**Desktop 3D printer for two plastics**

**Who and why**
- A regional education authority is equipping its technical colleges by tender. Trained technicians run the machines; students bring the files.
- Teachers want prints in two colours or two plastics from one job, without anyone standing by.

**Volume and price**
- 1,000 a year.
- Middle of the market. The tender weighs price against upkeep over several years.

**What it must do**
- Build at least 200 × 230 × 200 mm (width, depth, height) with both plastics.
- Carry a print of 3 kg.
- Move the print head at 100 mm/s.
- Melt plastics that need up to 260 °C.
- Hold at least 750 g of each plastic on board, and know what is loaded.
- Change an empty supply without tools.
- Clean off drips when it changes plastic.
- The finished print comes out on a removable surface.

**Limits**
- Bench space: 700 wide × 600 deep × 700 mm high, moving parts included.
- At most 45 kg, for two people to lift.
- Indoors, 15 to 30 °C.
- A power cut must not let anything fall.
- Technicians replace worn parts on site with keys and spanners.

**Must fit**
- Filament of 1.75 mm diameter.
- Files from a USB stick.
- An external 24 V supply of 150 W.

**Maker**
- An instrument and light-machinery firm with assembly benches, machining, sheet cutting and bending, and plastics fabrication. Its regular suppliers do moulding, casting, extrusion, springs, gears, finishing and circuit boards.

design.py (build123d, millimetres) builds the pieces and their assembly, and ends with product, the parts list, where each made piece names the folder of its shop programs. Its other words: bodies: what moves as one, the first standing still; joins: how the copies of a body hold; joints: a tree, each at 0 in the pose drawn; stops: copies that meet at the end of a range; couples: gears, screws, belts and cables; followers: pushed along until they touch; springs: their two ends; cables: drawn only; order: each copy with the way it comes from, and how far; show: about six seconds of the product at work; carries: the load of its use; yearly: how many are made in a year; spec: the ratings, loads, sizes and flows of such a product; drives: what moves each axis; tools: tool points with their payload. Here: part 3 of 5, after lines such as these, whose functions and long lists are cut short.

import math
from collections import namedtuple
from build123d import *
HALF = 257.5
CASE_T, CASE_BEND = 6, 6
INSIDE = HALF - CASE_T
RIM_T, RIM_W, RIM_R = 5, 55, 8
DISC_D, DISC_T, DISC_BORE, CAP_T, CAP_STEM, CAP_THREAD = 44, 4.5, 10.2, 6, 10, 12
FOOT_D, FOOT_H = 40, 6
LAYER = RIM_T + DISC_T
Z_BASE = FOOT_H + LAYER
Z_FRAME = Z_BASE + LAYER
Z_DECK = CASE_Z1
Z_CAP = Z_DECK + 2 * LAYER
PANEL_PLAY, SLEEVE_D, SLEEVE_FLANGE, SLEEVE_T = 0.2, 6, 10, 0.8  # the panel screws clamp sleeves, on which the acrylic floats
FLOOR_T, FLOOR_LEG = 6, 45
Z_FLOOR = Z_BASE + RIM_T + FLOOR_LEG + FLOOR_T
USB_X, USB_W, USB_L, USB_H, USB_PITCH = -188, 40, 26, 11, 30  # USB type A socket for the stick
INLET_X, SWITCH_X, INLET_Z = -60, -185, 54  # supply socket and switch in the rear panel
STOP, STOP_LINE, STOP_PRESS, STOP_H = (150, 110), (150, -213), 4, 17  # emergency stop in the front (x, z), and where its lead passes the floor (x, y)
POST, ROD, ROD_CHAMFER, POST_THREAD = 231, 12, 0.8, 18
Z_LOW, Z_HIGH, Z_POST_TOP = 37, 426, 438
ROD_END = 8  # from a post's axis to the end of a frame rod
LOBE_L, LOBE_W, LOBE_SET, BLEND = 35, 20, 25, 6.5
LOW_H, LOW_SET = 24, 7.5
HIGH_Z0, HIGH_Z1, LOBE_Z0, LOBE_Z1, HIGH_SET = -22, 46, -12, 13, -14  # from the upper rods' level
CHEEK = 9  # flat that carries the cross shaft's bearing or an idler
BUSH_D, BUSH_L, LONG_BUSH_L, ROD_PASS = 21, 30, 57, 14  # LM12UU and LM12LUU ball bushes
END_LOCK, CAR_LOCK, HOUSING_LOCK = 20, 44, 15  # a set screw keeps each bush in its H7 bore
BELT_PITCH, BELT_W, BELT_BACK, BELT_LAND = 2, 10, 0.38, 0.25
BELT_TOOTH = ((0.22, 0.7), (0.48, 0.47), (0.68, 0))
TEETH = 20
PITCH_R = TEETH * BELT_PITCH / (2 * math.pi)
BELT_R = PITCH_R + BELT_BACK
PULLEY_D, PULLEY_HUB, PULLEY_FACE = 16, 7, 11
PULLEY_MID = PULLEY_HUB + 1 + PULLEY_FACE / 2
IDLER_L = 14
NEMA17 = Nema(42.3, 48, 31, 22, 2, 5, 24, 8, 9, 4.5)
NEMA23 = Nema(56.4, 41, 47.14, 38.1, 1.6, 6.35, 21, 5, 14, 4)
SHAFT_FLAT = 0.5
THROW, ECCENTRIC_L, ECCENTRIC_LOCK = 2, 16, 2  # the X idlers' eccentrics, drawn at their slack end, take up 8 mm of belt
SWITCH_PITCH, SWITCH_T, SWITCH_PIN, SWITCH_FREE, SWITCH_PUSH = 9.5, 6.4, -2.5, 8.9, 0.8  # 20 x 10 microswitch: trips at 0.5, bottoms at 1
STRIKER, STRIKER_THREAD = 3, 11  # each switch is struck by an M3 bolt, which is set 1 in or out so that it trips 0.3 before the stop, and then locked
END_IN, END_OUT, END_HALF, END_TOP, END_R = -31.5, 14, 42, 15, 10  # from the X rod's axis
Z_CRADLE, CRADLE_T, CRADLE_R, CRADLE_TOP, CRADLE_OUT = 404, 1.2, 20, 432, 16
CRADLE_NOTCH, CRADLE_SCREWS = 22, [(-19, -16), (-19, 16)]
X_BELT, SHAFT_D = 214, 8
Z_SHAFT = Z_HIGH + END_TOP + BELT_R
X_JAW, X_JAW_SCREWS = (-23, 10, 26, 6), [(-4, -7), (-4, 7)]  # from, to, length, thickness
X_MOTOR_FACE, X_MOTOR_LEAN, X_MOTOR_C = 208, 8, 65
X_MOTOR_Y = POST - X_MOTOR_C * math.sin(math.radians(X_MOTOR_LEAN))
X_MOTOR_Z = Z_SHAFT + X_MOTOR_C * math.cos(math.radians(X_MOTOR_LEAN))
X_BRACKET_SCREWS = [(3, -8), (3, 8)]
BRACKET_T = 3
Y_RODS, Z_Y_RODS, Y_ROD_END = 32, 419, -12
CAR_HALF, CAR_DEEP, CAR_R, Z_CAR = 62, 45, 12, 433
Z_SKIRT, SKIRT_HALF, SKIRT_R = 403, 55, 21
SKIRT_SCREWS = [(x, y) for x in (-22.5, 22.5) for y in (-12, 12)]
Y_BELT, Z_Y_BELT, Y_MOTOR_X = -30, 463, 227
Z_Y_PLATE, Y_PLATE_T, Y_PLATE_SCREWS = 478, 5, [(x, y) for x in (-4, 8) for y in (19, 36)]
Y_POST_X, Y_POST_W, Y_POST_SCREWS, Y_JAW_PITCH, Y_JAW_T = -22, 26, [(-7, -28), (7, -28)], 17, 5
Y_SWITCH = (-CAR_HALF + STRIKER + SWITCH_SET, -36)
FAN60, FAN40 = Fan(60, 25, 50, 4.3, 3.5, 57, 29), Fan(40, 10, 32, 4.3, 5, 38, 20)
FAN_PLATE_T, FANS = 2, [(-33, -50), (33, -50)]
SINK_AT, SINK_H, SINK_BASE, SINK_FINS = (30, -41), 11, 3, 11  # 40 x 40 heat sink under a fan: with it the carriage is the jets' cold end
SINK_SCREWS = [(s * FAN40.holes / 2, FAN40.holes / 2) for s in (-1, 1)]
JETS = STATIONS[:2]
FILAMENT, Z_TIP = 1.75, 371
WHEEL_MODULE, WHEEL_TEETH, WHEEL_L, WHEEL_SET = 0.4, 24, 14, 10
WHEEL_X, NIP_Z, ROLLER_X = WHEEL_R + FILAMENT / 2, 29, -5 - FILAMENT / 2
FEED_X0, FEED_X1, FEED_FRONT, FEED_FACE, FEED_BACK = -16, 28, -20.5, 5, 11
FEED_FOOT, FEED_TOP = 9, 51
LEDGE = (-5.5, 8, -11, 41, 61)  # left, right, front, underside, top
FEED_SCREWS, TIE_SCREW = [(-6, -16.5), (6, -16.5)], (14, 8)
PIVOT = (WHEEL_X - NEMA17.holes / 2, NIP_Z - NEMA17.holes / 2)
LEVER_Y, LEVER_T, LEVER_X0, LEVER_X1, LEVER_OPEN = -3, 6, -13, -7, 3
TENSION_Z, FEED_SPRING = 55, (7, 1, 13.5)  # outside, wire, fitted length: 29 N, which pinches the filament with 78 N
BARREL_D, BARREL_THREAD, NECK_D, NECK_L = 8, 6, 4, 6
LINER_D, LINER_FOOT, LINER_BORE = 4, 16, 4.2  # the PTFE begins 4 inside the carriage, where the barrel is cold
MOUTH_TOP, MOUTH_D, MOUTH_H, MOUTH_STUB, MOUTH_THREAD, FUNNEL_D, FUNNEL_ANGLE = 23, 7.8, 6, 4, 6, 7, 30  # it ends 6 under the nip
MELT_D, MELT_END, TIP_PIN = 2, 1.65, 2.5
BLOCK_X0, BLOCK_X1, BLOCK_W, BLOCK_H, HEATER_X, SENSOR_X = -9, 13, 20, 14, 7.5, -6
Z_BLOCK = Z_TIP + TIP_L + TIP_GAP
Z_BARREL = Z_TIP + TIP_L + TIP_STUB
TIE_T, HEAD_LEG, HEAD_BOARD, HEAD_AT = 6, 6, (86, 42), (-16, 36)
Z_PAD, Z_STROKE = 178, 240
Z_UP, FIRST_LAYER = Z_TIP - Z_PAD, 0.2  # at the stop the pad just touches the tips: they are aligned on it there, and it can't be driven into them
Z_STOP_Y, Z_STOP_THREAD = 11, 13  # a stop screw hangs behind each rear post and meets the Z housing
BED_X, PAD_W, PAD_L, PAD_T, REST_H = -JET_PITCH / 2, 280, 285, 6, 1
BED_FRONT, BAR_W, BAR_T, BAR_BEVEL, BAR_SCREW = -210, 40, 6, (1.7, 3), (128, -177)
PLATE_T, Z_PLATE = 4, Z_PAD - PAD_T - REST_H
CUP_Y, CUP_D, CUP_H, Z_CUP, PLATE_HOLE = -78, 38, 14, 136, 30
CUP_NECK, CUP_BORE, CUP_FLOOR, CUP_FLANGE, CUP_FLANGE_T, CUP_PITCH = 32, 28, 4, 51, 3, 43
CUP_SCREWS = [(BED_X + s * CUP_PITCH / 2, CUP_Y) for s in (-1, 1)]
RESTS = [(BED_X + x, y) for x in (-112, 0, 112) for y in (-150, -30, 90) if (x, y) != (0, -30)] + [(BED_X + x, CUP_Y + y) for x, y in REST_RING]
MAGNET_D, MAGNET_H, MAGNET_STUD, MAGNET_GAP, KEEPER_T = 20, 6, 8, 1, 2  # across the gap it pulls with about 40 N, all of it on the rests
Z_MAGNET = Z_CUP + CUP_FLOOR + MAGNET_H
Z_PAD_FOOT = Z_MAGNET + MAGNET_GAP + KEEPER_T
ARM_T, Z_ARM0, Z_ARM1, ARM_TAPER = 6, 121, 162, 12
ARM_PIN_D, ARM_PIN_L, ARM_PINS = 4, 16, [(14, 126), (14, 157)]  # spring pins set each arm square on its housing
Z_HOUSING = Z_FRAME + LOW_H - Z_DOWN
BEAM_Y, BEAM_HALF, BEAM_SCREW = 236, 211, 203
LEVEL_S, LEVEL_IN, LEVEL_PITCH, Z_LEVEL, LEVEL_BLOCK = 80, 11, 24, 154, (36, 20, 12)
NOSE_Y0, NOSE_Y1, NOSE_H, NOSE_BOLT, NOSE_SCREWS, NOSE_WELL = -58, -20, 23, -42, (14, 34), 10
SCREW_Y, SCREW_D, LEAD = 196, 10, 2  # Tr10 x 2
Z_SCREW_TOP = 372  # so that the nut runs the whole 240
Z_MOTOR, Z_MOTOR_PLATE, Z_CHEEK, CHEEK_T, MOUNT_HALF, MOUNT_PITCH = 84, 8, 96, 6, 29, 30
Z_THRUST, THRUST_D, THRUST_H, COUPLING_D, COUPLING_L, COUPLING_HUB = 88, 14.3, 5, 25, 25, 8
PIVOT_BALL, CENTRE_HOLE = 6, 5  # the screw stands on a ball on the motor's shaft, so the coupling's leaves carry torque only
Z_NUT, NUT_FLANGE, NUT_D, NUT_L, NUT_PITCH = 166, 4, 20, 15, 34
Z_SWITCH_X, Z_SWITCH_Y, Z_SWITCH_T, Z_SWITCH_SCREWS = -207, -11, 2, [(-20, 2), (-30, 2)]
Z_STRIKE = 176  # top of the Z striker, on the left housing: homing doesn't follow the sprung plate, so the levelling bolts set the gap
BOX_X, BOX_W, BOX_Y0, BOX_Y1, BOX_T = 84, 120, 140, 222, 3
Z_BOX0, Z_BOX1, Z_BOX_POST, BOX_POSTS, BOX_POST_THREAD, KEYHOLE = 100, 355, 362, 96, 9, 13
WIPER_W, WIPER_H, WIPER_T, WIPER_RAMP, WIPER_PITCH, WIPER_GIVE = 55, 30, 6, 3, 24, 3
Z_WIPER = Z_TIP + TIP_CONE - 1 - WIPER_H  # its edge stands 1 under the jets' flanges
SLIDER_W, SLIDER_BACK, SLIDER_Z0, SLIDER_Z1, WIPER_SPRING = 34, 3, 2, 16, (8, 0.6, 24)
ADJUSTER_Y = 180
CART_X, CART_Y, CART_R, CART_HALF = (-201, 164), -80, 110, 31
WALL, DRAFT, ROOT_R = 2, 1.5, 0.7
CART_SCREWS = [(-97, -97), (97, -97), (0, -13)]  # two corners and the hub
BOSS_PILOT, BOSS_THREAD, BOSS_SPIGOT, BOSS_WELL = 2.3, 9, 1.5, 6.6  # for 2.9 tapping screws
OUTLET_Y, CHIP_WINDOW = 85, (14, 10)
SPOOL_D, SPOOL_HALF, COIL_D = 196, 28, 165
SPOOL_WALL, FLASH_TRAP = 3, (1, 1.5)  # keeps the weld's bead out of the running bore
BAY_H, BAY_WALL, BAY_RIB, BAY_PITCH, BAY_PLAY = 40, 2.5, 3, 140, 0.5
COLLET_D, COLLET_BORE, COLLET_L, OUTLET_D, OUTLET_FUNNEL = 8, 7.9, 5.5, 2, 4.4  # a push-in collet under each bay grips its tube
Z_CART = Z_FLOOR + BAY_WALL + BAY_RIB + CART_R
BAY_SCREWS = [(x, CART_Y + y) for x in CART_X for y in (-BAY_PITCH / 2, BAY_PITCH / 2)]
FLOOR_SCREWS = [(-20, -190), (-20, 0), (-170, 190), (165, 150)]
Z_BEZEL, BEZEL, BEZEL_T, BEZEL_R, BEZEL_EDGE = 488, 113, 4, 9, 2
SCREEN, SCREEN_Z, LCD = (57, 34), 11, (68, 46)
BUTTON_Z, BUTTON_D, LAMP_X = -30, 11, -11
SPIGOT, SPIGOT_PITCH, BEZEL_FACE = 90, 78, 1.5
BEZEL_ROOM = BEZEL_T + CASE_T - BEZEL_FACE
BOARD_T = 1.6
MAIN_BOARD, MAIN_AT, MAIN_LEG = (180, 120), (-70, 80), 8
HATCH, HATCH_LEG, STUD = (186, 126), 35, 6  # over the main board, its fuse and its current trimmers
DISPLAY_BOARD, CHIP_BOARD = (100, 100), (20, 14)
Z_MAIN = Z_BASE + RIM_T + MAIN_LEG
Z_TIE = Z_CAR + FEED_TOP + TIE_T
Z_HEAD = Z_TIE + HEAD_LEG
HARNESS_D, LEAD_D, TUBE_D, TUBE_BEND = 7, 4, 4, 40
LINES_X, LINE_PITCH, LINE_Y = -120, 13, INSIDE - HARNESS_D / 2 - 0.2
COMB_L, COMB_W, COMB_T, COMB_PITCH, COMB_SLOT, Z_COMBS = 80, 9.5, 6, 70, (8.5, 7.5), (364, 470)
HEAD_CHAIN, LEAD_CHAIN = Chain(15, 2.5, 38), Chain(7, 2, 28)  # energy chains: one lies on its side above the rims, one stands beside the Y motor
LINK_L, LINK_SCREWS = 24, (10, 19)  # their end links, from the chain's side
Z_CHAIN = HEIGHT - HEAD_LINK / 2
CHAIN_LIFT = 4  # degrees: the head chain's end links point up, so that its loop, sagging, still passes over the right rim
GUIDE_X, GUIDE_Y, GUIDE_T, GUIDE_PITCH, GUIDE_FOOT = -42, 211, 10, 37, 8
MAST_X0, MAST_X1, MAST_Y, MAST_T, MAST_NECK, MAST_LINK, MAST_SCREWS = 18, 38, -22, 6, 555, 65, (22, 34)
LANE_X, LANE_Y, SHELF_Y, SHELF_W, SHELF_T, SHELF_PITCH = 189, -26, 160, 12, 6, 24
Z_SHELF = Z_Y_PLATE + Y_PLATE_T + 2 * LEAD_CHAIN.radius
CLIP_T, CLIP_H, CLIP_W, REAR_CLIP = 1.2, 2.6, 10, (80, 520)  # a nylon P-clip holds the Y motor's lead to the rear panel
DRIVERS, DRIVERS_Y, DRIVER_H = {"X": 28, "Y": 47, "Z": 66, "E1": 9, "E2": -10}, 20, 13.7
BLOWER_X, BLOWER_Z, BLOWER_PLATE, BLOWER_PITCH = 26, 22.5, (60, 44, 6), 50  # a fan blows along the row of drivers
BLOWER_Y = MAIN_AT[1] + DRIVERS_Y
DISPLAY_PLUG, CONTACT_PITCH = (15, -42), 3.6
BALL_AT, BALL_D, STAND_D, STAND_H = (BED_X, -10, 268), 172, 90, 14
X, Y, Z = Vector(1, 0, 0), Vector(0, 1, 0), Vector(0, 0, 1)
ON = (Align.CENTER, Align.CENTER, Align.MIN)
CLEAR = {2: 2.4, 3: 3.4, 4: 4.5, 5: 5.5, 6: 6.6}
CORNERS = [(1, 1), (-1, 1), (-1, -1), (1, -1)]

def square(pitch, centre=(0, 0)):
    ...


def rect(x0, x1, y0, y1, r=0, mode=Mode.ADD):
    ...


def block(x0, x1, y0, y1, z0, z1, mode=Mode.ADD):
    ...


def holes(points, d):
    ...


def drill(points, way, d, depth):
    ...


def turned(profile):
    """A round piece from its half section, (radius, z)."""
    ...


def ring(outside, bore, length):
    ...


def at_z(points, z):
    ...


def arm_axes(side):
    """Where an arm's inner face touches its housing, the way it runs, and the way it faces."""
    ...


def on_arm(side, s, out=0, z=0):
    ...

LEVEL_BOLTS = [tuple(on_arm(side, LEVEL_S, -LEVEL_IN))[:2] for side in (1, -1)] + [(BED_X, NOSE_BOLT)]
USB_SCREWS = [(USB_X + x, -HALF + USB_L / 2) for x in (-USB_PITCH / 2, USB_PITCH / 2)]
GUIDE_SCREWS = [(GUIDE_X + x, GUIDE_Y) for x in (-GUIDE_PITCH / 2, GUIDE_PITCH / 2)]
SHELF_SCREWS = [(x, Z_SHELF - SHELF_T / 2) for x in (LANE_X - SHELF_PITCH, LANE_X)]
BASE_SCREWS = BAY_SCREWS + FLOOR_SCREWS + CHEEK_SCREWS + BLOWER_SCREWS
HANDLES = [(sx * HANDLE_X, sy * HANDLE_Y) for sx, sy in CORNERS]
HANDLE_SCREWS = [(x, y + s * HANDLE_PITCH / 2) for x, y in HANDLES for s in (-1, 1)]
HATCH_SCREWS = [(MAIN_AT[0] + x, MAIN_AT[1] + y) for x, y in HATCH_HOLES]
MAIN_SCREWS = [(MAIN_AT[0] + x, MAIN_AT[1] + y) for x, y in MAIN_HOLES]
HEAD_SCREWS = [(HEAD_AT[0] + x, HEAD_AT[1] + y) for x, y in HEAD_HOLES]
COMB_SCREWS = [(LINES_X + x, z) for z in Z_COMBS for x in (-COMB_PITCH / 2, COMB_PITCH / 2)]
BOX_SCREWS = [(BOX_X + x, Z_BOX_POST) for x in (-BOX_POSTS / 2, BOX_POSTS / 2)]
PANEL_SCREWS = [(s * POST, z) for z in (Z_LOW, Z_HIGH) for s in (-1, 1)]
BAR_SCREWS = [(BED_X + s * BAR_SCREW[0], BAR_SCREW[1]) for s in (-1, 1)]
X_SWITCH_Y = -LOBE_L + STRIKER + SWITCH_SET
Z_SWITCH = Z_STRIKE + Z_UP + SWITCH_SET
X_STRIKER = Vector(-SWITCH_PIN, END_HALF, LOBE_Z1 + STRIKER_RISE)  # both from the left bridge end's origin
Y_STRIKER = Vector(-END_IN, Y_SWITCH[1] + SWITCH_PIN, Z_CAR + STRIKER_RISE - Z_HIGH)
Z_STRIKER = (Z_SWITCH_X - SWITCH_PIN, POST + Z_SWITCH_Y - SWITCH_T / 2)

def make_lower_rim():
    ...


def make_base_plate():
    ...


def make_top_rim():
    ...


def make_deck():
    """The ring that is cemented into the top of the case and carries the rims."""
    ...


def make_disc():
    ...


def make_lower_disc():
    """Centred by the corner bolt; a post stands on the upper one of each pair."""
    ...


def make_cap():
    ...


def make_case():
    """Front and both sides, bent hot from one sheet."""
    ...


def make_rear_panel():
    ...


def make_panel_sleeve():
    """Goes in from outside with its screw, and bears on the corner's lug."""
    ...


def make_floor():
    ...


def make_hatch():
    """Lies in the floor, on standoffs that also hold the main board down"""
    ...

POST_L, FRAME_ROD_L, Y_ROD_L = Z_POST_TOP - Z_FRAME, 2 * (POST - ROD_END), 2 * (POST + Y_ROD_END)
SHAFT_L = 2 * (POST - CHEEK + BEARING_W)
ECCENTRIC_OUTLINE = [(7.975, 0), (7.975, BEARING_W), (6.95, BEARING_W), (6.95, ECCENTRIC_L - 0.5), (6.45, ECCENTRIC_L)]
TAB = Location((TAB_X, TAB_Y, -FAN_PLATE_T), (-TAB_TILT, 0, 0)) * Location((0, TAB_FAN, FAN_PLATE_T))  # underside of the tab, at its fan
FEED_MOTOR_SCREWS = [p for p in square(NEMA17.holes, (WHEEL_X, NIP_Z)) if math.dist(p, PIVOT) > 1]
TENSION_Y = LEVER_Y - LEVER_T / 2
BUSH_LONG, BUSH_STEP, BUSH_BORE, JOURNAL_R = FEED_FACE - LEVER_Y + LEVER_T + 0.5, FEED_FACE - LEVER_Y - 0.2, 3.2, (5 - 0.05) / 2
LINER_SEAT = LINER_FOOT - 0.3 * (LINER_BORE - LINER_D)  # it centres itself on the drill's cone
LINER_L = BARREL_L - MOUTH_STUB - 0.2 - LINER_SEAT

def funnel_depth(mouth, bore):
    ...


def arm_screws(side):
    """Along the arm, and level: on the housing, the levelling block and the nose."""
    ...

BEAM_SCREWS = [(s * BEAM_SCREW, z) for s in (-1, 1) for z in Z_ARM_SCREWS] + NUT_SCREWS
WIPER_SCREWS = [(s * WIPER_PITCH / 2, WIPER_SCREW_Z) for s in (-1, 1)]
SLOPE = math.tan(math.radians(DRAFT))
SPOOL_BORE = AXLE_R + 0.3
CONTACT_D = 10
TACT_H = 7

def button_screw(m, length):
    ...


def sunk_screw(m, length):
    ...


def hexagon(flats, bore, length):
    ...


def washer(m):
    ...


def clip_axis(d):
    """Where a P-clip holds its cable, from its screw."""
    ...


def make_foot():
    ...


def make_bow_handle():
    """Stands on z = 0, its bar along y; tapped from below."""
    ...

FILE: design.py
def belt(centres):
    """Round two pulleys, at the origin and at x = centres."""
    def point(s, h):
        r, half_turn = PITCH_R + h, math.pi * PITCH_R
        back = s >= centres + half_turn
        s -= back * (centres + half_turn)
        x, y = (s, r) if s < centres else (centres + r * math.sin((s - centres) / PITCH_R), r * math.cos((s - centres) / PITCH_R))
        return (centres - x, -y) if back else (x, y)

    tooth = [(-u, d) for u, d in BELT_TOOTH[::-1]] + list(BELT_TOOTH)
    inside = [point((k + 0.5) * BELT_PITCH + u, -BELT_LAND - d) for k in range(round(2 * centres / BELT_PITCH) + TEETH) for u, d in tooth[::2][:2] + tooth[3::2]]
    with BuildSketch() as back:
        with Locations((centres / 2, 0)):
            SlotCenterToCenter(centres, 2 * BELT_R)
    with BuildPart() as piece:
        extrude(Face(back.face().outer_wire(), [Wire.make_polygon(inside)]).moved(Pos(0, 0, -BELT_W / 2)), amount=BELT_W, dir=Z)
    return piece.part


def fan_frame(fan):
    with BuildPart() as frame:
        with BuildSketch(Plane.XY, Plane.XY.offset(fan.deep - fan.flange)):
            RectangleRounded(fan.side, fan.side, 3.5)
            holes(square(fan.holes), fan.hole)
        extrude(amount=fan.flange)
        Cylinder(fan.side / 2 - 0.2, fan.deep, align=ON)
        drill([(0, 0, 0)], Z, fan.bore, fan.deep)
        Cylinder(fan.hub / 2, 2, align=ON)
        with PolarLocations((fan.bore + fan.hub) / 4, 4, start_angle=45):
            Box((fan.bore - fan.hub) / 2 + 1, 3, 2, align=ON)
    return frame.part


def fan_rotor(fan):
    low, high, tip = 2.4, fan.deep - 0.6, fan.bore / 2 - 0.8
    with BuildPart() as rotor:
        with Locations((0, 0, low)):
            Cylinder(fan.hub / 2, high - low, align=ON)
        with Locations((0, 0, (low + high) / 2)), PolarLocations((tip + fan.hub / 2) / 2 - 1.5, 7):
            Box(tip - fan.hub / 2 + 3, min(high - low, 16), 0.9, rotation=(50, 0, 0))
        with Locations((0, 0, low)):
            Cylinder(tip, high - low, align=ON, mode=Mode.INTERSECT)
    return rotor.part


def make_switch_case():
    """Lies on its side; the origin is between its holes, the plunger points to +y."""
    with BuildPart() as case:
        block(-9.9, 9.9, -2.9, 7.3, 0, SWITCH_T)
        drill([(x, 0, 0) for x in (-SWITCH_PITCH / 2, SWITCH_PITCH / 2)], Z, 2.35, SWITCH_T)
        drill([(SWITCH_PIN, 7.3, SWITCH_T / 2)], -Y, 2.1, 3.5)
    return case.part


def make_switch_plunger():
    with BuildPart() as plunger:
        with Locations(Plane((SWITCH_PIN, SWITCH_FREE, SWITCH_T / 2), z_dir=-Y)):
            Cylinder(1, SWITCH_FREE - 4.8, align=ON)
    return plunger.part


def make_coupling():
    """Relieved between its hubs, so that the leaves are free."""
    with BuildPart() as coupling:
        add(ring(COUPLING_D, NEMA23.shaft, COUPLING_L))
        drill([Z * COUPLING_L], -Z, 8, COUPLING_HUB)
        drill([Z * COUPLING_HUB], Z, 9, COUPLING_L - 2 * COUPLING_HUB)
        for k in range(4):
            block(-COUPLING_D, COUPLING_D, (-1) ** k * 7, (-1) ** k * -COUPLING_D, COUPLING_HUB + 2.6 * k, COUPLING_HUB + 1.2 + 2.6 * k, Mode.SUBTRACT)
        drill([Z * 4, Z * (COUPLING_L - 4)], Y, 4, COUPLING_D)
    return coupling.part


Z_COUPLING = Z_THRUST + THRUST_H
Z_PIVOT = Z_MOTOR + NEMA23.reach + PIVOT_BALL / 2
Z_SCREW = Z_PIVOT + PIVOT_BALL / math.sqrt(2) - CENTRE_HOLE / 2


def make_lead_screw():
    """Its shoulder stands 1 clear of the coupling."""
    r, end, length = SCREW_D / 2, Z_COUPLING + COUPLING_L + 1 - Z_SCREW, Z_SCREW_TOP - Z_SCREW
    root = r - LEAD / 2 - 0.25
    with BuildPart() as piece:
        add(turned([(0, CENTRE_HOLE / 2), (CENTRE_HOLE / 2, 0), (3.6, 0), (4, 0.4), (4, end), (r, end), (r, length - 1), (r - 1, length), (0, length)]))
        with BuildLine() as turn:
            Helix(LEAD, LEAD, r)
        with BuildSketch(Plane.XZ):
            Polygon((root, -0.3), (r + 0.2, -0.7), (r + 0.2, 0.7), (root, 0.3), align=None)
        groove = sweep(path=turn.line, is_frenet=True, mode=Mode.PRIVATE)
        with Locations(*[Z * (end + LEAD * (k + 0.5)) for k in range(math.ceil((length - end) / LEAD))]):
            add(groove, mode=Mode.SUBTRACT)
    return piece.part


def make_pivot_ball():
    with BuildPart() as ball:
        Sphere(PIVOT_BALL / 2)
    return ball.part


def make_lead_nut():
    with BuildPart() as piece:
        with BuildSketch():
            SlotOverall(NUT_PITCH + 11, NUT_D + 2)
            holes([(s * NUT_PITCH / 2, 0) for s in (-1, 1)], CLEAR[4])
        extrude(amount=NUT_FLANGE)
        Cylinder(NUT_D / 2, NUT_L, align=ON)
        drill([(0, 0, 0)], Z, SCREW_D + 0.1, NUT_L)
    return piece.part


def make_magnet():
    return turned([(0, -MAGNET_STUD), (2, -MAGNET_STUD), (2, 0), (MAGNET_D / 2, 0), (MAGNET_D / 2, MAGNET_H), (0, MAGNET_H)])


def make_pad_rest():
    return turned([(0, -12), (1.5, -12), (2.6, -PLATE_T - 0.5), (2.6, -PLATE_T), (2.25, -PLATE_T), (2.25, 0), (5.5, 0), (5, REST_H), (0, REST_H)])


def make_adjuster():
    with BuildPart() as piece:
        add(turned([(0, -36), (2.5, -36), (2.5, -8), (6, -8), (6, -5), (10, -5), (10, -0.5), (9.5, 0), (0, 0)]))
        with PolarLocations(10.4, 20):
            Cylinder(0.9, 12, mode=Mode.SUBTRACT)
    return piece.part


def make_tube_fitting():
    with BuildPart() as fitting:
        add(hexagon(9, 4, 9))
        add(turned([(1.05, -4), (2.5, -4), (2.5, 0), (4, 0), (4, 13), (3, 13), (3, 14.5), (4.5, 14.5), (4.5, 15.5), (2, 15.5), (2, 1), (1.05, 1)]))
    return fitting.part


def make_tube_collet():
    r, bore = COLLET_D / 2, TUBE_D / 2 + 0.05
    return turned([(bore, 0), (bore, -COLLET_L - 1.5), (3.4, -COLLET_L - 1.5), (3.4, -COLLET_L - 0.8), (2.8, -COLLET_L - 0.8), (2.8, -COLLET_L), (r, -COLLET_L), (r, -0.5), (r - 0.5, 0)])


def make_jet_liner():
    """Its entry is coned."""
    return turned([(MELT_D / 2, 0), (LINER_D / 2, 0), (LINER_D / 2, LINER_L), (1.5, LINER_L), (MELT_D / 2, LINER_L - funnel_depth(3, MELT_D))])


def make_heater_sock():
    with BuildPart() as sock:
        with BuildSketch():
            rect(BLOCK_X0 - 1.5, BLOCK_X1 + 1.5, -BLOCK_W / 2 - 1.5, BLOCK_W / 2 + 1.5, 3.5)
            rect(BLOCK_X0, BLOCK_X1, -BLOCK_W / 2, BLOCK_W / 2, 2, Mode.SUBTRACT)
        extrude(amount=BLOCK_H)
        drill([(x, 0, BLOCK_H / 2) for x in (HEATER_X, SENSOR_X)], Y, 5, BLOCK_W)
    return sock.part


def pin(d, length):
    return turned([(0, 0), (d / 2, 0), (d / 2, length), (0, length)])


def make_filament_coil():
    inner, half = SPOOL_BORE + SPOOL_WALL, SPOOL_HALF - WALL
    return turned([(inner, 0), (inner + half * SLOPE, -half), (COIL_D / 2, -half), (COIL_D / 2, half), (inner + half * SLOPE, half)])


def make_bay_contacts():
    """Three sprung pins in a flanged plug that snaps into the bay; they reach up to the chip board."""
    with BuildPart() as plug:
        r = CONTACT_D / 2 - 0.1
        add(turned([(0, -4), (r, -4), (r + 0.45, 0), (r, 0), (r, BAY_WALL), (7, BAY_WALL), (7, BAY_WALL + 1.5), (0, BAY_WALL + 1.5)]))
        with GridLocations(1, CONTACT_PITCH, 1, 3):
            Cylinder(0.8, BAY_WALL + BAY_RIB + CHIP_LIFT, align=ON)
    return plug.part


CHIP_LIFT = WALL + CHIP_BOARD[1] / 2 * SLOPE


def make_usb_socket():
    with BuildPart() as socket:
        with BuildSketch():
            rect(-USB_W / 2, USB_W / 2, 0, USB_L, 3)
            holes([(x - USB_X, y + HALF) for x, y in USB_SCREWS], CLEAR[3])
        extrude(amount=-USB_H)
        drill([(x - USB_X, y + HALF, -USB_H) for x, y in USB_SCREWS], Z, 6.2, 3)
        block(-6.25, 6.25, 0, 9, -USB_H / 2 - 2.55, -USB_H / 2 + 2.55, Mode.SUBTRACT)
        block(-5.5, 5.5, 0.5, 9, -USB_H / 2 + 0.3, -USB_H / 2 + 2.1)
    return socket.part


def panel_part(profile):
    """An M12 barrel through the rear panel; its flange lies on z = 0, outside."""
    return turned([(0, -21), (4.5, -21), (4.5, -13), (6, -13), (6, 0), (7.2, 0), (7.2, 1.5), *profile])


def make_supply_socket():
    return panel_part([(3, 1.5), (3, -8), (1.25, -8), (1.25, 0), (0, 0)])


def make_power_switch():
    return panel_part([(4.3, 1.5), (4.3, -4), (0, -4)])


def make_stop_switch():
    """An M22 barrel through the case's front; its yellow ring lies on z = 0, outside."""
    return turned([(0, -32), (9, -32), (9, -16), (11, -16), (11, 0), (24, 0), (24, 2), (7, 2), (7, -4 - STOP_PRESS), (0, -4 - STOP_PRESS)])


def make_stop_button():
    return turned([(0, -4), (6.95, -4), (6.95, 7), (20, 7), (20, STOP_H - 4), (17, STOP_H), (0, STOP_H)])


def make_screen():
    with BuildPart() as screen:
        Box(*LCD, BEZEL_ROOM - 0.5, align=ON)
    return screen.part


def make_tact_case():
    with BuildPart() as case:
        Box(6, 6, 3.5, align=ON)
        drill([Z * 3.5], -Z, 3.6, 2)
    return case.part


def make_lamp():
    with BuildPart() as lamp:
        add(turned([(0, 0), (2.25, 0), (2.25, BEZEL_ROOM - 1), (1.5, BEZEL_ROOM - 1), (1.5, BEZEL_ROOM + 0.3), (0, BEZEL_ROOM + 0.3)]))
        with Locations((0, 0, BEZEL_ROOM + 0.3)):
            Sphere(1.45)
    return lamp.part


def make_ball():
    with BuildPart() as ball:
        Sphere(BALL_D / 2)
    return ball.part


def make_ball_stand():
    with BuildPart() as stand:
        Cylinder(STAND_D / 2, STAND_H, align=ON)
        fillet(stand.edges().group_by(Axis.Z)[-1], 9)
        with Locations((0, 0, BALL_AT[2] - Z_PAD)):
            Sphere(BALL_D / 2, mode=Mode.SUBTRACT)
    return stand.part


# ---------------------------------------------------------------- Where the copies stand

def at(point, up=Z, x=None):
    return Plane(point, x_dir=x, z_dir=up).location if x else Plane(point, z_dir=up).location


def each(points, up=Z):
    return [at(p, up) for p in points]


def on(parents, *places):
    return [parent * place for parent in parents for place in places]


def upright(x, y, z=0):
    """For a flat piece whose y is its height; its thickness runs toward the front from y."""
    return at((x, y, z), -Y, X)


def rim_layers(*levels):
    return [p for z in levels for p in each(at_z(square(2 * POST), z))]


def arm_place(side):
    start, along, out = arm_axes(side)
    return at(start + out * ARM_T * (side > 0), along.cross(Z), along)


def ring_rods(z):
    """Rear, front, right, left."""
    end = ROD_END - POST
    return [at((end, POST, z), X), at((end, -POST, z), X), at((POST, end, z), Y), at((-POST, end, z), Y)]


RIGHTS = [Location((POST, POST, Z_HIGH)), Location((-POST, -POST, Z_HIGH), (0, 0, 180))]
LEFTS = [Location((-POST, POST, Z_HIGH)), Location((POST, -POST, Z_HIGH), (0, 0, 180))]
LOWERS = [Location((sx * POST, sy * POST, Z_LOW), (0, 0, 90 * k)) for k, (sx, sy) in enumerate(CORNERS)]
ENDS = {side: Location((side * POST, 0, Z_HIGH)) for side in (1, -1)}
FEEDS = [Location((x, 0, Z_CAR)) for x in JETS]
BLOCKS = [Location((x, 0, Z_BLOCK)) for x in JETS]
LEAN = Vector(0, X_MOTOR_Y - POST, X_MOTOR_Z - Z_SHAFT).normalized()
X_MOTOR = at((X_MOTOR_FACE, X_MOTOR_Y, X_MOTOR_Z), -X, Z)
X_MOTOR_SHAFT = at(X_MOTOR.position, -X, LEAN.cross(-X))
X_SHORT = X_MOTOR_FACE - 4 - PULLEY_MID
Y_MOTOR = at((Y_MOTOR_X, Y_BELT, Z_Y_PLATE + Y_PLATE_T), -Z, X)
Z_MOTOR_AT = Location((0, SCREW_Y, Z_MOTOR))
FEED_MOTORS = on(FEEDS, at((WHEEL_X, FEED_BACK, NIP_Z), -Y, Z))
SHAFT_PULLEYS = [at((s * (X_BELT - PULLEY_MID), POST, Z_SHAFT), X * s, Y * s) for s in (1, -1)] + [at((X_SHORT - PULLEY_MID, POST, Z_SHAFT), X, LEAN.cross(X))]
X_PULLEY, Y_PULLEY = X_MOTOR_SHAFT * Pos(0, 0, 4), Y_MOTOR * Pos(0, 0, Z_Y_PLATE + Y_PLATE_T - Z_Y_BELT - PULLEY_MID)
IDLERS = [at((s * (X_BELT + IDLER_L / 2), THROW - POST, Z_SHAFT), -X * s, Y) for s in (1, -1)] + [at((-POST, Y_BELT, Z_Y_BELT - IDLER_L / 2), Z, X)]
WHEELS = on(FEED_MOTORS, Pos(0, 0, FEED_BACK - 3))
BEARINGS = [at((s * (POST - CHEEK), POST, Z_SHAFT), X * s) for s in (1, -1)]
ROLLERS = on(FEEDS, at((ROLLER_X, -2, NIP_Z), Y))
SWITCHES = [at((-POST, POST + X_SWITCH_Y, Z_HIGH + LOBE_Z1), Z, -X), at((*Y_SWITCH, Z_CAR), Z, Y), at((Z_SWITCH_X, POST + Z_SWITCH_Y, Z_SWITCH), -Y, -X)]
SWITCH_SCREWS = on(SWITCHES, *each([(x, 0, SWITCH_T) for x in (-SWITCH_PITCH / 2, SWITCH_PITCH / 2)]))
Z_STOPS = [(s * POST, POST + Z_STOP_Y) for s in (1, -1)]
Z_FAN_PLATE = Z_SKIRT - FAN_PLATE_T
BIG_FANS = [Location((x, y, Z_FAN_PLATE - FAN60.deep)) for x, y in FANS]
SMALL_FAN = Pos(0, 0, Z_FAN_PLATE) * TAB * Pos(0, 0, -FAN40.deep)
HEAT_SINK = Location((*SINK_AT, Z_CAR))
COOLING_FANS = [HEAT_SINK * Pos(0, 0, SINK_H), at((BLOWER_X + BLOWER_PLATE[2], BLOWER_Y, Z_BASE + RIM_T + BLOWER_Z), X, Y)]
DRIVER_SEATS = each([(MAIN_AT[0] + x, BLOWER_Y, Z_MAIN + BOARD_T) for x in DRIVERS.values()])
CARTS = [Location((x, CART_Y, Z_CART)) for x in CART_X]
HALVES = (at((0, 0, 0), X, Y), at((0, 0, 0), -X, -Y))
FACE = upright(0, -HALF, Z_BEZEL)
BOARD_FACE = FACE * Pos(0, 0, -CASE_T)
WIPER = upright(BOX_X, BOX_Y0 - 0.2, Z_WIPER)
LEVEL_BLOCKS = [at(on_arm(s, LEVEL_S, 0, Z_LEVEL - LEVEL_BLOCK[2]), Z, arm_axes(s)[1] * -s) for s in (1, -1)]
DIAGONAL = {hand: Vector(hand, 1).normalized() for hand in (1, -1)}
PANEL_FACES = [at((s * HALF, y, z), X * s) for s in (1, -1) for y, z in PANEL_SCREWS] + [at((x, HALF, z), Y) for x, z in PANEL_SCREWS]
Y_JAW_Y = Y_BELT - BELT_R
R6 = ROD / 2
HEAD_LINKS = [at((x, y, Z_CHAIN), -Y, -X) * Rot(Z=CHAIN_LIFT) for x, y in ((GUIDE_X + LINK_L / 2, GUIDE_Y - GUIDE_T / 2), (MAST_LINK, MAST_Y))]  # fixed, moving
LEAD_LINKS = [at((LANE_X, y, z), Z, Y) for y, z in ((SHELF_Y, Z_SHELF), (LANE_Y, Z_Y_PLATE + Y_PLATE_T))]
CLIP = at((REAR_CLIP[0], INSIDE, REAR_CLIP[1]), -Y, -Z)
Z_HATCH = Z_MAIN + BOARD_T + HATCH_LEG

AT = {
    "Foot": each(at_z(square(2 * POST), 0)),
    "Lower rim": [Location((0, 0, FOOT_H))],
    "Base plate": [Location((0, 0, Z_BASE))],
    "Lower disc": rim_layers(FOOT_H + RIM_T, Z_BASE + RIM_T),
    "Disc": rim_layers(Z_DECK, Z_DECK + LAYER),
    "Corner bolt": each(at_z(square(2 * POST), FOOT_H), -Z),
    "Top rim": [Location((0, 0, Z_DECK + DISC_T + k * LAYER)) for k in (0, 1)],
    "Cap": rim_layers(Z_CAP),
    "Cap washer": each(at_z(square(2 * POST), Z_DECK - CASE_T), -Z),
    "Cap screw": each(at_z(square(2 * POST), Z_DECK - CASE_T - 1), -Z),
    "Deck": [Location((0, 0, Z_DECK - CASE_T))],
    "Case": [Location()],
    "Rear panel": [upright(0, HALF)],
    "Panel sleeve": PANEL_FACES,
    "Panel screw": on(PANEL_FACES, Pos(0, 0, SLEEVE_T)),
    "Floor": [Location((0, 0, Z_FLOOR - FLOOR_T))],
    "Floor standoff": each(at_z(BAY_SCREWS + FLOOR_SCREWS, Z_BASE + RIM_T)),
    "Base screw": each(at_z(BASE_SCREWS, Z_BASE), -Z),
    "Bow handle": each(at_z(HANDLES, Z_BASE + RIM_T)),
    "Handle screw": each(at_z(HANDLE_SCREWS, Z_BASE), -Z),
    "Floor screw": each(at_z(BAY_SCREWS, Z_FLOOR + BAY_WALL) + at_z(FLOOR_SCREWS, Z_FLOOR)),
    "Hatch": [Location((*MAIN_AT, Z_HATCH))],
    "Hatch standoff": each(at_z(HATCH_SCREWS, Z_MAIN + BOARD_T)),
    "Hatch screw": each(at_z(HATCH_SCREWS, Z_HATCH + FLOOR_T)),
    "Lead clip": [CLIP * Pos(clip_axis(LEAD_D).X)],
    "Clip washer": [CLIP * Pos(0, 0, CLIP_H)],
    "Clip nut": [CLIP * Pos(0, 0, CLIP_H + 0.5)],
    "Comb": [Location((LINES_X, INSIDE, z)) for z in [z - COMB_T / 2 for z in Z_COMBS]],
    "Comb screw": each([(x, HALF, z) for x, z in [*COMB_SCREWS, REAR_CLIP]], Y),
    "Tube guide": [upright(GUIDE_X, GUIDE_Y + GUIDE_T / 2, Z_CAP)],
    "Guide screw": each(at_z(GUIDE_SCREWS, Z_CAP + GUIDE_FOOT)),
    "Chain shelf": [Location((0, 0, Z_SHELF - SHELF_T))],
    "Shelf screw": each([(x, HALF, z) for x, z in SHELF_SCREWS], Y),
    "Head chain link": HEAD_LINKS,
    "Lead chain link": LEAD_LINKS,
    "Link screw": [p for links, chain in ((HEAD_LINKS, HEAD_CHAIN), (LEAD_LINKS, LEAD_CHAIN)) for p in on(links, *[Pos(s, 0, chain.wall) for s in LINK_SCREWS])],
    "Post": each(at_z(square(2 * POST), Z_FRAME)),
    "Frame rod": ring_rods(Z_LOW) + ring_rods(Z_HIGH),
    "Lower corner": LOWERS,
    "Upper corner right": RIGHTS,
    "Upper corner left": LEFTS,
    "Rod set screw": on(LOWERS, at((-LOBE_SET, 0, R6 + 6)), at((0, -LOBE_SET, R6 + 6)))
    + [p for hand, corners in ((1, RIGHTS), (-1, LEFTS)) for p in on(corners, at((-hand * LOBE_SET, 0, -hand * (R6 + 6)), -Z * hand), at((0, -LOBE_SET, -R6 - 6), -Z))],
    "Post set screw": on(LOWERS, at(DIAGONAL[1] * (R6 + 8) + Z * LOW_SET, DIAGONAL[1]))
    + [p for hand, corners in ((1, RIGHTS), (-1, LEFTS)) for p in on(corners, at(DIAGONAL[hand] * (R6 + 8) + Z * HIGH_SET, DIAGONAL[hand]))],
    "Cross shaft": [at((-SHAFT_L / 2, POST, Z_SHAFT), X)],
    "Shaft bearing inner": BEARINGS,
    "Shaft bearing outer": BEARINGS,
    "Shaft shim": on(BEARINGS, Pos(0, 0, -1.5)),
    "Shaft pulley": SHAFT_PULLEYS,
    "X pulley": [X_PULLEY],
    "Y pulley": [Y_PULLEY],
    "Pulley set screw": [p * at((0, r + 4, PULLEY_HUB / 2), Y) for p, r in
                         [(p, SHAFT_D / 2) for p in SHAFT_PULLEYS] + [(X_PULLEY, NEMA23.shaft / 2 - SHAFT_FLAT), (Y_PULLEY, NEMA17.shaft / 2 - SHAFT_FLAT)]],
    "Idler wheel": on(IDLERS, Pos(0, 0, 0.5)),
    "Idler hub": IDLERS,
    "Idler eccentric": [at((s * (POST - CHEEK), -POST, Z_SHAFT), X * s, Y) for s in (1, -1)],
    "Idler shim": on(IDLERS[:2], Pos(0, 0, -1)),
    "Idler screw": on(IDLERS, Pos(0, 0, IDLER_L)),
    "Eccentric set screw": each([(s * (POST + ECCENTRIC_LOCK), -POST, Z_SHAFT + ECCENTRIC_OUTLINE[2][0] + 16) for s in (1, -1)]),
    "Long set screw": [at((s * (POST - BUSH_D / 2 - 20), y, Z_HIGH), -X * s) for s in (1, -1) for y in (END_LOCK, -END_LOCK)],
    "Bush set screw": each([(s * CAR_LOCK, y, Z_Y_RODS + BUSH_D / 2 + 3) for s in (1, -1) for y in (-Y_RODS, Y_RODS)])
    + [at(Vector(s * POST, POST, Z_HOUSING + HOUSING_LOCK) + DIAGONAL[s] * (BUSH_D / 2 + 3), DIAGONAL[s]) for s in (1, -1)],
    "X belt": [at((s * X_BELT, THROW - POST, Z_SHAFT), X, Y) for s in (1, -1)],
    "X motor belt": [at((X_SHORT, POST, Z_SHAFT), X, LEAN)],
    "Y belt": [Location((-POST, Y_BELT, Z_Y_BELT))],
    "X motor bracket": on(RIGHTS[:1], Pos(0, 0, HIGH_Z1)),
    "X bracket screw": on(RIGHTS[:1], *each(at_z(X_BRACKET_SCREWS, HIGH_Z1 + BRACKET_T))),
    "X motor screw": on([X_MOTOR], *each(at_z(square(NEMA23.holes), -NEMA23.front), -Z)),
    "X motor nut": on([X_MOTOR], *each(at_z(square(NEMA23.holes), BRACKET_T))),
    "Large motor caps": [X_MOTOR, Z_MOTOR_AT],
    "Large motor stator": [X_MOTOR, Z_MOTOR_AT],
    "Large motor shaft": [X_MOTOR_SHAFT, Z_MOTOR_AT],
    "Small motor caps": [Y_MOTOR, FEED_MOTORS[0] * Rot(0, 0, 180), FEED_MOTORS[1]],
    "Small motor stator": [Y_MOTOR, *FEED_MOTORS],
    "Small motor shaft": [Y_MOTOR, *FEED_MOTORS],
    "Switch case": SWITCHES,
    "Switch plunger": SWITCHES,
    "Switch washer": SWITCH_SCREWS,
    "Switch screw": on(SWITCH_SCREWS, Pos(0, 0, 0.3)),
    "Z switch bracket": on(LEFTS[:1], Pos(0, 0, LOBE_Z0)),
    "Z bracket screw": on(LEFTS[:1], *each([(-x, y, LOBE_Z0 - Z_SWITCH_T) for x, y in Z_SWITCH_SCREWS], -Z)),
    "Striker": on([ENDS[-1]], at(X_STRIKER + Y * (STRIKER - 2), Y, X), at(Y_STRIKER + X * (STRIKER - 2), X, Y)),
    "Z striker": [Location((*Z_STRIKER, Z_STRIKE - 2))],
    "Striker nut": [Location((*Z_STRIKER, Z_ARM1))],

    "Z stop screw": each(at_z(Z_STOPS, Z_ARM1 + Z_UP + 4), -Z),
    "Z stop nut": each(at_z(Z_STOPS, Z_HIGH + HIGH_Z0), -Z),
    "Bridge end right": [ENDS[1]],
    "Bridge end left": [ENDS[-1]],
    "Ball bush": on(ENDS.values(), at(Y * END_HALF, -Y), at(-Y * END_HALF, Y)) + [at((s * CAR_HALF, y, Z_Y_RODS), -X * s) for s in (1, -1) for y in (-Y_RODS, Y_RODS)],
    "Y rod": each([(-Y_ROD_L / 2, y, Z_Y_RODS) for y in (-Y_RODS, Y_RODS)], X),
    "Y rod set screw": each([(s * (POST + END_IN + 9), y, Z_Y_RODS + R6 + 12) for s in (1, -1) for y in (-Y_RODS, Y_RODS)]),
    "Cradle": [at((s * POST, 0, Z_CRADLE), Z, X * s) for s in (1, -1)],
    "Cradle screw": each([(s * (POST + x), y, Z_CRADLE) for s in (1, -1) for x, y in CRADLE_SCREWS], -Z),
    "X jaw": [at((s * POST, 0, Z_HIGH + END_TOP), Z, X * s) for s in (1, -1)],
    "X jaw screw": each([(s * (POST + x), y, Z_HIGH + END_TOP + X_JAW[3]) for s in (1, -1) for x, y in X_JAW_SCREWS]),
    "Y motor plate": [Location((POST, 0, Z_Y_PLATE))],
    "Y plate screw": each([(POST + x, y, Z_Y_PLATE + Y_PLATE_T) for x, y in Y_PLATE_SCREWS]),
    "Y motor screw": on([Y_MOTOR], *each(at_z(square(NEMA17.holes), Y_PLATE_T))),
    "Carriage": [Location((0, 0, Z_Y_RODS))],
    "Skirt": [Location((0, 0, Z_SKIRT))],
    "Fan plate": [Location((0, 0, Z_FAN_PLATE))],
    "Skirt screw": each(at_z(SKIRT_SCREWS, Z_FAN_PLATE), -Z),
    "Front fan frame": BIG_FANS,
    "Front fan rotor": BIG_FANS,
    "Rear fan frame": [SMALL_FAN],
    "Rear fan rotor": [SMALL_FAN],
    "Fan screw": on(BIG_FANS, *each(at_z(square(FAN60.holes), FAN60.deep + FAN_PLATE_T))) + on([SMALL_FAN], *each(at_z(square(FAN40.holes), FAN40.deep + FAN_PLATE_T))),
    "Heat sink": [HEAT_SINK],
    "Cooling fan frame": COOLING_FANS,
    "Cooling fan rotor": COOLING_FANS,
    "Sink screw": on(COOLING_FANS[:1], *each(at_z(SINK_SCREWS, FAN40.deep))),
    "Blower plate": [at((BLOWER_X, BLOWER_Y, Z_BASE + RIM_T), X, Y)],
    "Blower screw": on(COOLING_FANS[1:], *each(at_z(square(FAN40.holes), FAN40.deep))),
    "Y belt post": [Location((Y_POST_X, 0, Z_CAR))],
    "Y post screw": each([(Y_POST_X + x, y, Z_CAR + BRACKET_T) for x, y in Y_POST_SCREWS]),
    "Y jaw": [at((Y_POST_X, Y_JAW_Y, Z_Y_BELT), Y, Z)],
    "Y jaw screw": each([(Y_POST_X, Y_JAW_Y - BRACKET_T, Z_Y_BELT + s * Y_JAW_PITCH / 2) for s in (-1, 1)], -Y),
    "Feed body": FEEDS,
    "Feed screw": on(FEEDS, *each(at_z(FEED_SCREWS, FEED_FOOT))),
    "Feed motor screw": on(FEEDS, *each([(x, FEED_FACE, z) for x, z in FEED_MOTOR_SCREWS], -Y)),
    "Drive wheel": WHEELS,
    "Wheel set screw": on(WHEELS, at((0, NEMA17.shaft / 2 - SHAFT_FLAT + 3, WHEEL_SET), Y)),
    "Feed lever": on(FEEDS, upright(0, LEVER_Y)),
    "Lever bush": on(FEEDS, at((PIVOT[0], FEED_FACE, PIVOT[1]), -Y)),
    "Pivot screw": on(FEEDS, at((PIVOT[0], FEED_FACE - BUSH_LONG - 0.5, PIVOT[1]), -Y)),
    "Feed washer": on(FEEDS, at((PIVOT[0], FEED_FACE - BUSH_LONG, PIVOT[1]), -Y), at((LEVER_X0 - FEED_SPRING[2], TENSION_Y, TENSION_Z), -X)),
    "Tension screw": on(FEEDS, at((LEVER_X0 - FEED_SPRING[2] - 0.5, TENSION_Y, TENSION_Z), -X)),
    "Feed spring": on(FEEDS, at((LEVER_X0, TENSION_Y, TENSION_Z), -X)),
    "Roller inner": ROLLERS,
    "Roller outer": ROLLERS,
    "Roller shim": on(ROLLERS, Pos(0, 0, -1)),
    "Roller screw": on(ROLLERS, Pos(0, 0, 4)),
    "Tube fitting": on(FEEDS, Pos(0, 0, LEDGE[4])),
    "Jet clamp screw": on(FEEDS, at((0, -BARREL_D / 2 + 0.02 - 16, FEED_FOOT / 2), -Y)),
    "Jet barrel": each([(x, 0, Z_BARREL) for x in JETS]),
    "Jet mouth": on(FEEDS, Pos(0, 0, MOUTH_TOP - MOUTH_H)),
    "Jet liner": each([(x, 0, Z_BARREL + LINER_SEAT) for x in JETS]),
    "Filament": each([(x, 0, Z_TIP + 2) for x in JETS]),
    "Jet tip": each([(x, 0, Z_TIP) for x in JETS]),
    "Heater block": BLOCKS,
    "Heater sock": BLOCKS,
    "Heater": on(BLOCKS, at((HEATER_X, BLOCK_W / 2, BLOCK_H / 2), -Y)),
    "Thermistor": on(BLOCKS, at((SENSOR_X, BLOCK_W / 2, BLOCK_H / 2), -Y)),
    "Heater set screw": on(BLOCKS, at((HEATER_X, 0, BLOCK_H / 2 + 6)), at((SENSOR_X, 0, BLOCK_H / 2 + 4.5))),
    "Tie plate": [Location((0, 0, Z_CAR + FEED_TOP))],
    "Tie screw": on(FEEDS, at((*TIE_SCREW, FEED_TOP + TIE_T))),
    "Mast": [upright(0, MAST_Y + MAST_T)],
    "Mast screw": each([(x, MAST_Y, Z_TIE - TIE_T / 2) for x in MAST_SCREWS], -Y),
    "Head standoff": each(at_z(HEAD_SCREWS, Z_TIE)),
    "Head board": [Location((*HEAD_AT, Z_HEAD))],
    "Main standoff": each(at_z(MAIN_SCREWS, Z_BASE + RIM_T)),
    "Main board": [Location((*MAIN_AT, Z_MAIN))],
    "Stepper driver": DRIVER_SEATS,
    "Driver heat sink": on(DRIVER_SEATS, Pos(0, 0, DRIVER_H)),
    "Board screw": each(at_z([p for p in MAIN_SCREWS if p not in HATCH_SCREWS], Z_MAIN + BOARD_T) + at_z(HEAD_SCREWS, Z_HEAD + BOARD_T)) + on([BOARD_FACE], *each(at_z(square(SPIGOT_PITCH), -BOARD_T), -Z)),
    "Z housing right": [Location((POST, POST, Z_HOUSING))],
    "Z housing left": [Location((-POST, POST, Z_HOUSING))],
    "Long ball bush": each([(s * POST, POST, Z_HOUSING) for s in (1, -1)]),
    "Arm right": [arm_place(1)],
    "Arm left": [arm_place(-1)],
    "Beam": [upright(0, BEAM_Y + ARM_T)],
    "Bed screw": [at(on_arm(side, s, ARM_T, z), arm_axes(side)[2]) for side in (1, -1) for s, z in arm_screws(side)] + each([(x, BEAM_Y + ARM_T, z) for x, z in BEAM_SCREWS], Y),
    "Arm pin": [at(on_arm(side, s, ARM_T, z), arm_axes(side)[2]) for side in (1, -1) for s, z in ARM_PINS],
    "Nose": [Location((BED_X, NOSE_BOLT, Z_LEVEL - NOSE_H))],
    "Level block": LEVEL_BLOCKS,
    "Nut bracket": [Location((0, SCREW_Y, Z_NUT + NUT_FLANGE))],
    "Lead nut": [Location((0, SCREW_Y, Z_NUT))],
    "Nut screw": each([(s * NUT_PITCH / 2, SCREW_Y, Z_NUT) for s in (-1, 1)], -Z),
    "Lead screw": [Location((0, SCREW_Y, Z_SCREW))],
    "Pivot ball": [Location((0, SCREW_Y, Z_PIVOT))],
    "Coupling": [Location((0, SCREW_Y, Z_COUPLING))],
    "Coupling set screw": each([(0, SCREW_Y + r + 8, Z_COUPLING + z) for r, z in ((NEMA23.shaft / 2 - SHAFT_FLAT, 4), (4, COUPLING_L - 4))], Y),
    "Thrust seat": [Location((0, SCREW_Y, Z_THRUST))],
    "Thrust ring": [Location((0, SCREW_Y, Z_COUPLING - 1.5))],
    "Z motor plate": [Z_MOTOR_AT],
    "Z motor screw": on([Z_MOTOR_AT], *each(at_z(square(NEMA23.holes), -NEMA23.front), -Z)),
    "Motor cheek": [at((x, SCREW_Y, Z_BASE + RIM_T), X, Y) for x in (MOUNT_HALF, -MOUNT_HALF - CHEEK_T)],
    "Cheek screw": [at((s * (MOUNT_HALF + CHEEK_T), SCREW_Y + y, Z_MOTOR + Z_MOTOR_PLATE / 2), X * s) for s in (1, -1) for y in (-MOUNT_PITCH / 2, MOUNT_PITCH / 2)],
    "Magnet cup": [Location((BED_X, CUP_Y, Z_CUP))],
    "Magnet": [Location((BED_X, CUP_Y, Z_MAGNET - MAGNET_H))],
    "Magnet nut": [at((BED_X, CUP_Y, Z_CUP), -Z)],
    "Cup screw": each(at_z(CUP_SCREWS, Z_PLATE - PLATE_T - CUP_FLANGE_T), -Z),
    "Print plate": [Location((0, 0, Z_PLATE - PLATE_T))],
    "Level spring": each(at_z(LEVEL_BOLTS[:2], Z_LEVEL)),
    "Front level spring": each(at_z(LEVEL_BOLTS[2:], Z_LEVEL - NOSE_WELL)),
    "Rear level bolt": each(at_z(LEVEL_BOLTS[:2], Z_PLATE)),
    "Front level bolt": each(at_z(LEVEL_BOLTS[2:], Z_PLATE)),
    "Level nut": each(at_z(LEVEL_BOLTS[:2], Z_LEVEL - LEVEL_BLOCK[2]) + at_z(LEVEL_BOLTS[2:], Z_LEVEL - NOSE_H), -Z),
    "Pad rest": each(at_z(RESTS, Z_PLATE)),
    "Pad": [Location((BED_X, BED_FRONT + BAR_W, Z_PAD - PAD_T))],
    "Pad foot": [Location((BED_X, CUP_Y, Z_PAD_FOOT))],
    "Keeper": [Location((BED_X, CUP_Y, Z_PAD_FOOT - KEEPER_T))],
    "Stabiliser bar": [Location((BED_X, BED_FRONT, Z_PLATE))],
    "Bar screw": each(at_z(BAR_SCREWS, Z_PLATE + BAR_T)),
    "Bar nut": each(at_z(BAR_SCREWS, Z_PLATE - PLATE_T), -Z),
    "Box front": [upright(BOX_X, BOX_Y0 + BOX_T)],
    "Box back": [upright(BOX_X, BOX_Y1)],
    "Box side": [at((x, BOX_Y0 + BOX_T, Z_BOX0), X, Y) for x in (BOX_X - BOX_W / 2, BOX_X + BOX_W / 2 - BOX_T)],
    "Box bottom": [Location((BOX_X, BOX_Y0 + BOX_T, Z_BOX0))],
    "Box post": each([(x, INSIDE, z) for x, z in BOX_SCREWS], -Y),
    "Box post screw": each([(x, HALF, z) for x, z in BOX_SCREWS], Y),
    "Wiper adjuster": [Location((BOX_X, ADJUSTER_Y, Z_BOX0))],
    "Adjuster insert": [Location((BOX_X, ADJUSTER_Y, Z_FLOOR))],
    "Wiper blade": [WIPER],
    "Wiper slider": [WIPER * Pos(0, 0, -SLIDER_BACK - BOX_T - 0.4)],
    "Wiper screw": on([WIPER], *each(at_z(WIPER_SCREWS, WIPER_T))),
    "Wiper spring": [Location((BOX_X, BOX_Y0 + BOX_T / 2, Z_WIPER - WIPER_SPRING[2]))],
    "Bay": [Location((x, CART_Y, Z_FLOOR)) for x in CART_X],
    "Bay contacts": [Location((x, CART_Y, Z_FLOOR)) for x in CART_X],
    "Tube collet": [Location((x, CART_Y + OUTLET_Y, Z_FLOOR)) for x in CART_X],
    "Cartridge half": on(CARTS, HALVES[0]),
    "Cartridge lid": on(CARTS, HALVES[1]),
    "Cartridge screw": on(on(CARTS, HALVES[1]), *each(at_z(CART_SCREWS, BOSS_SPIGOT + WALL))),
    "Spool half": on(CARTS, *HALVES),
    "Filament coil": on(CARTS, HALVES[0]),
    "Chip board": on(CARTS, Location((0, 0, CHIP_LIFT - CART_R), (0, 0, 90))),
    "Bezel": [FACE],
    "Display board": [BOARD_FACE * Location((0, 0, 0), (0, 180, 0))],
    "Screen": [BOARD_FACE * Pos(0, SCREEN_Z)],
    "Tact case": [BOARD_FACE * Pos(0, BUTTON_Z)],
    "Tact plunger": [BOARD_FACE * Pos(0, BUTTON_Z, 1.5 + 0.25)],
    "Button": [BOARD_FACE * Pos(0, BUTTON_Z, TACT_H)],
    "Lamp": [BOARD_FACE * Pos(LAMP_X, BUTTON_Z)],
    "USB socket": [Location((USB_X, -HALF, Z_BASE))],
    "USB screw": each(at_z(USB_SCREWS, Z_BASE - USB_H + 3), -Z),
    "Supply socket": [at((INLET_X, HALF, INLET_Z), Y)],
    "Power switch": [at((SWITCH_X, HALF, INLET_Z), Y)],
    "Power button": [at((SWITCH_X, HALF - 2, INLET_Z), Y)],
    "Panel nut": [at((x, INSIDE, INLET_Z), -Y, X) for x in (INLET_X, SWITCH_X)],
    "Stop switch": [upright(STOP[0], -HALF, STOP[1])],
    "Stop button": [upright(STOP[0], -HALF, STOP[1])],
    "Stop nut": [at((STOP[0], -INSIDE, STOP[1]), Y, X)],
    "Sample ball": [Location(BALL_AT)],
    "Sample stand": [Location((*BALL_AT[:2], Z_PAD))],
}


def copies(name, piece):
    return [place * piece for place in AT[name]]


if __name__ == "__main__":
    assembly = Compound(children=[
        *copies("Foot", make_foot()),  # Foot
        *copies("Lower rim", make_lower_rim()),  # Lower rim
        *copies("Base plate", make_base_plate()),  # Base plate
        *copies("Lower disc", make_lower_disc()),  # Lower disc
        *copies("Disc", make_disc()),  # Disc
        *copies("Corner bolt", sunk_screw(6, 35)),  # Corner bolt
        *copies("Top rim", make_top_rim()),  # Top rim
        *copies("Cap", make_cap()),  # Cap
        *copies("Cap washer", washer(5)),  # Cap washer
        *copies("Cap screw", button_screw(5, 16)),  # Cap screw
        *copies("Deck", make_deck()),  # Deck
        *copies("Case", make_case()),  # Case
        *copies("Rear panel", make_rear_panel()),  # Rear panel
        *copies("Panel sleeve", make_panel_sleeve()),  # Panel sleeve
        *copies("Panel screw", button_screw(4, 16)),  # Panel screw
        *copies("Floor", make_floor()),  # Floor
        *copies("Floor standoff", hexagon(7, 4, FLOOR_LEG)),  # Floor standoff
        *copies("Base screw", sunk_screw(4, 12)),  # Base screw
        *copies("Bow handle", make_bow_handle()),  # Bow handle
        *copies("Handle screw", button_screw(5, 12)),  # Handle screw
        *copies("Floor screw", button_screw(4, 16)),  # Floor screw
        *copies("Hatch", make_hatch()),  # Hatch
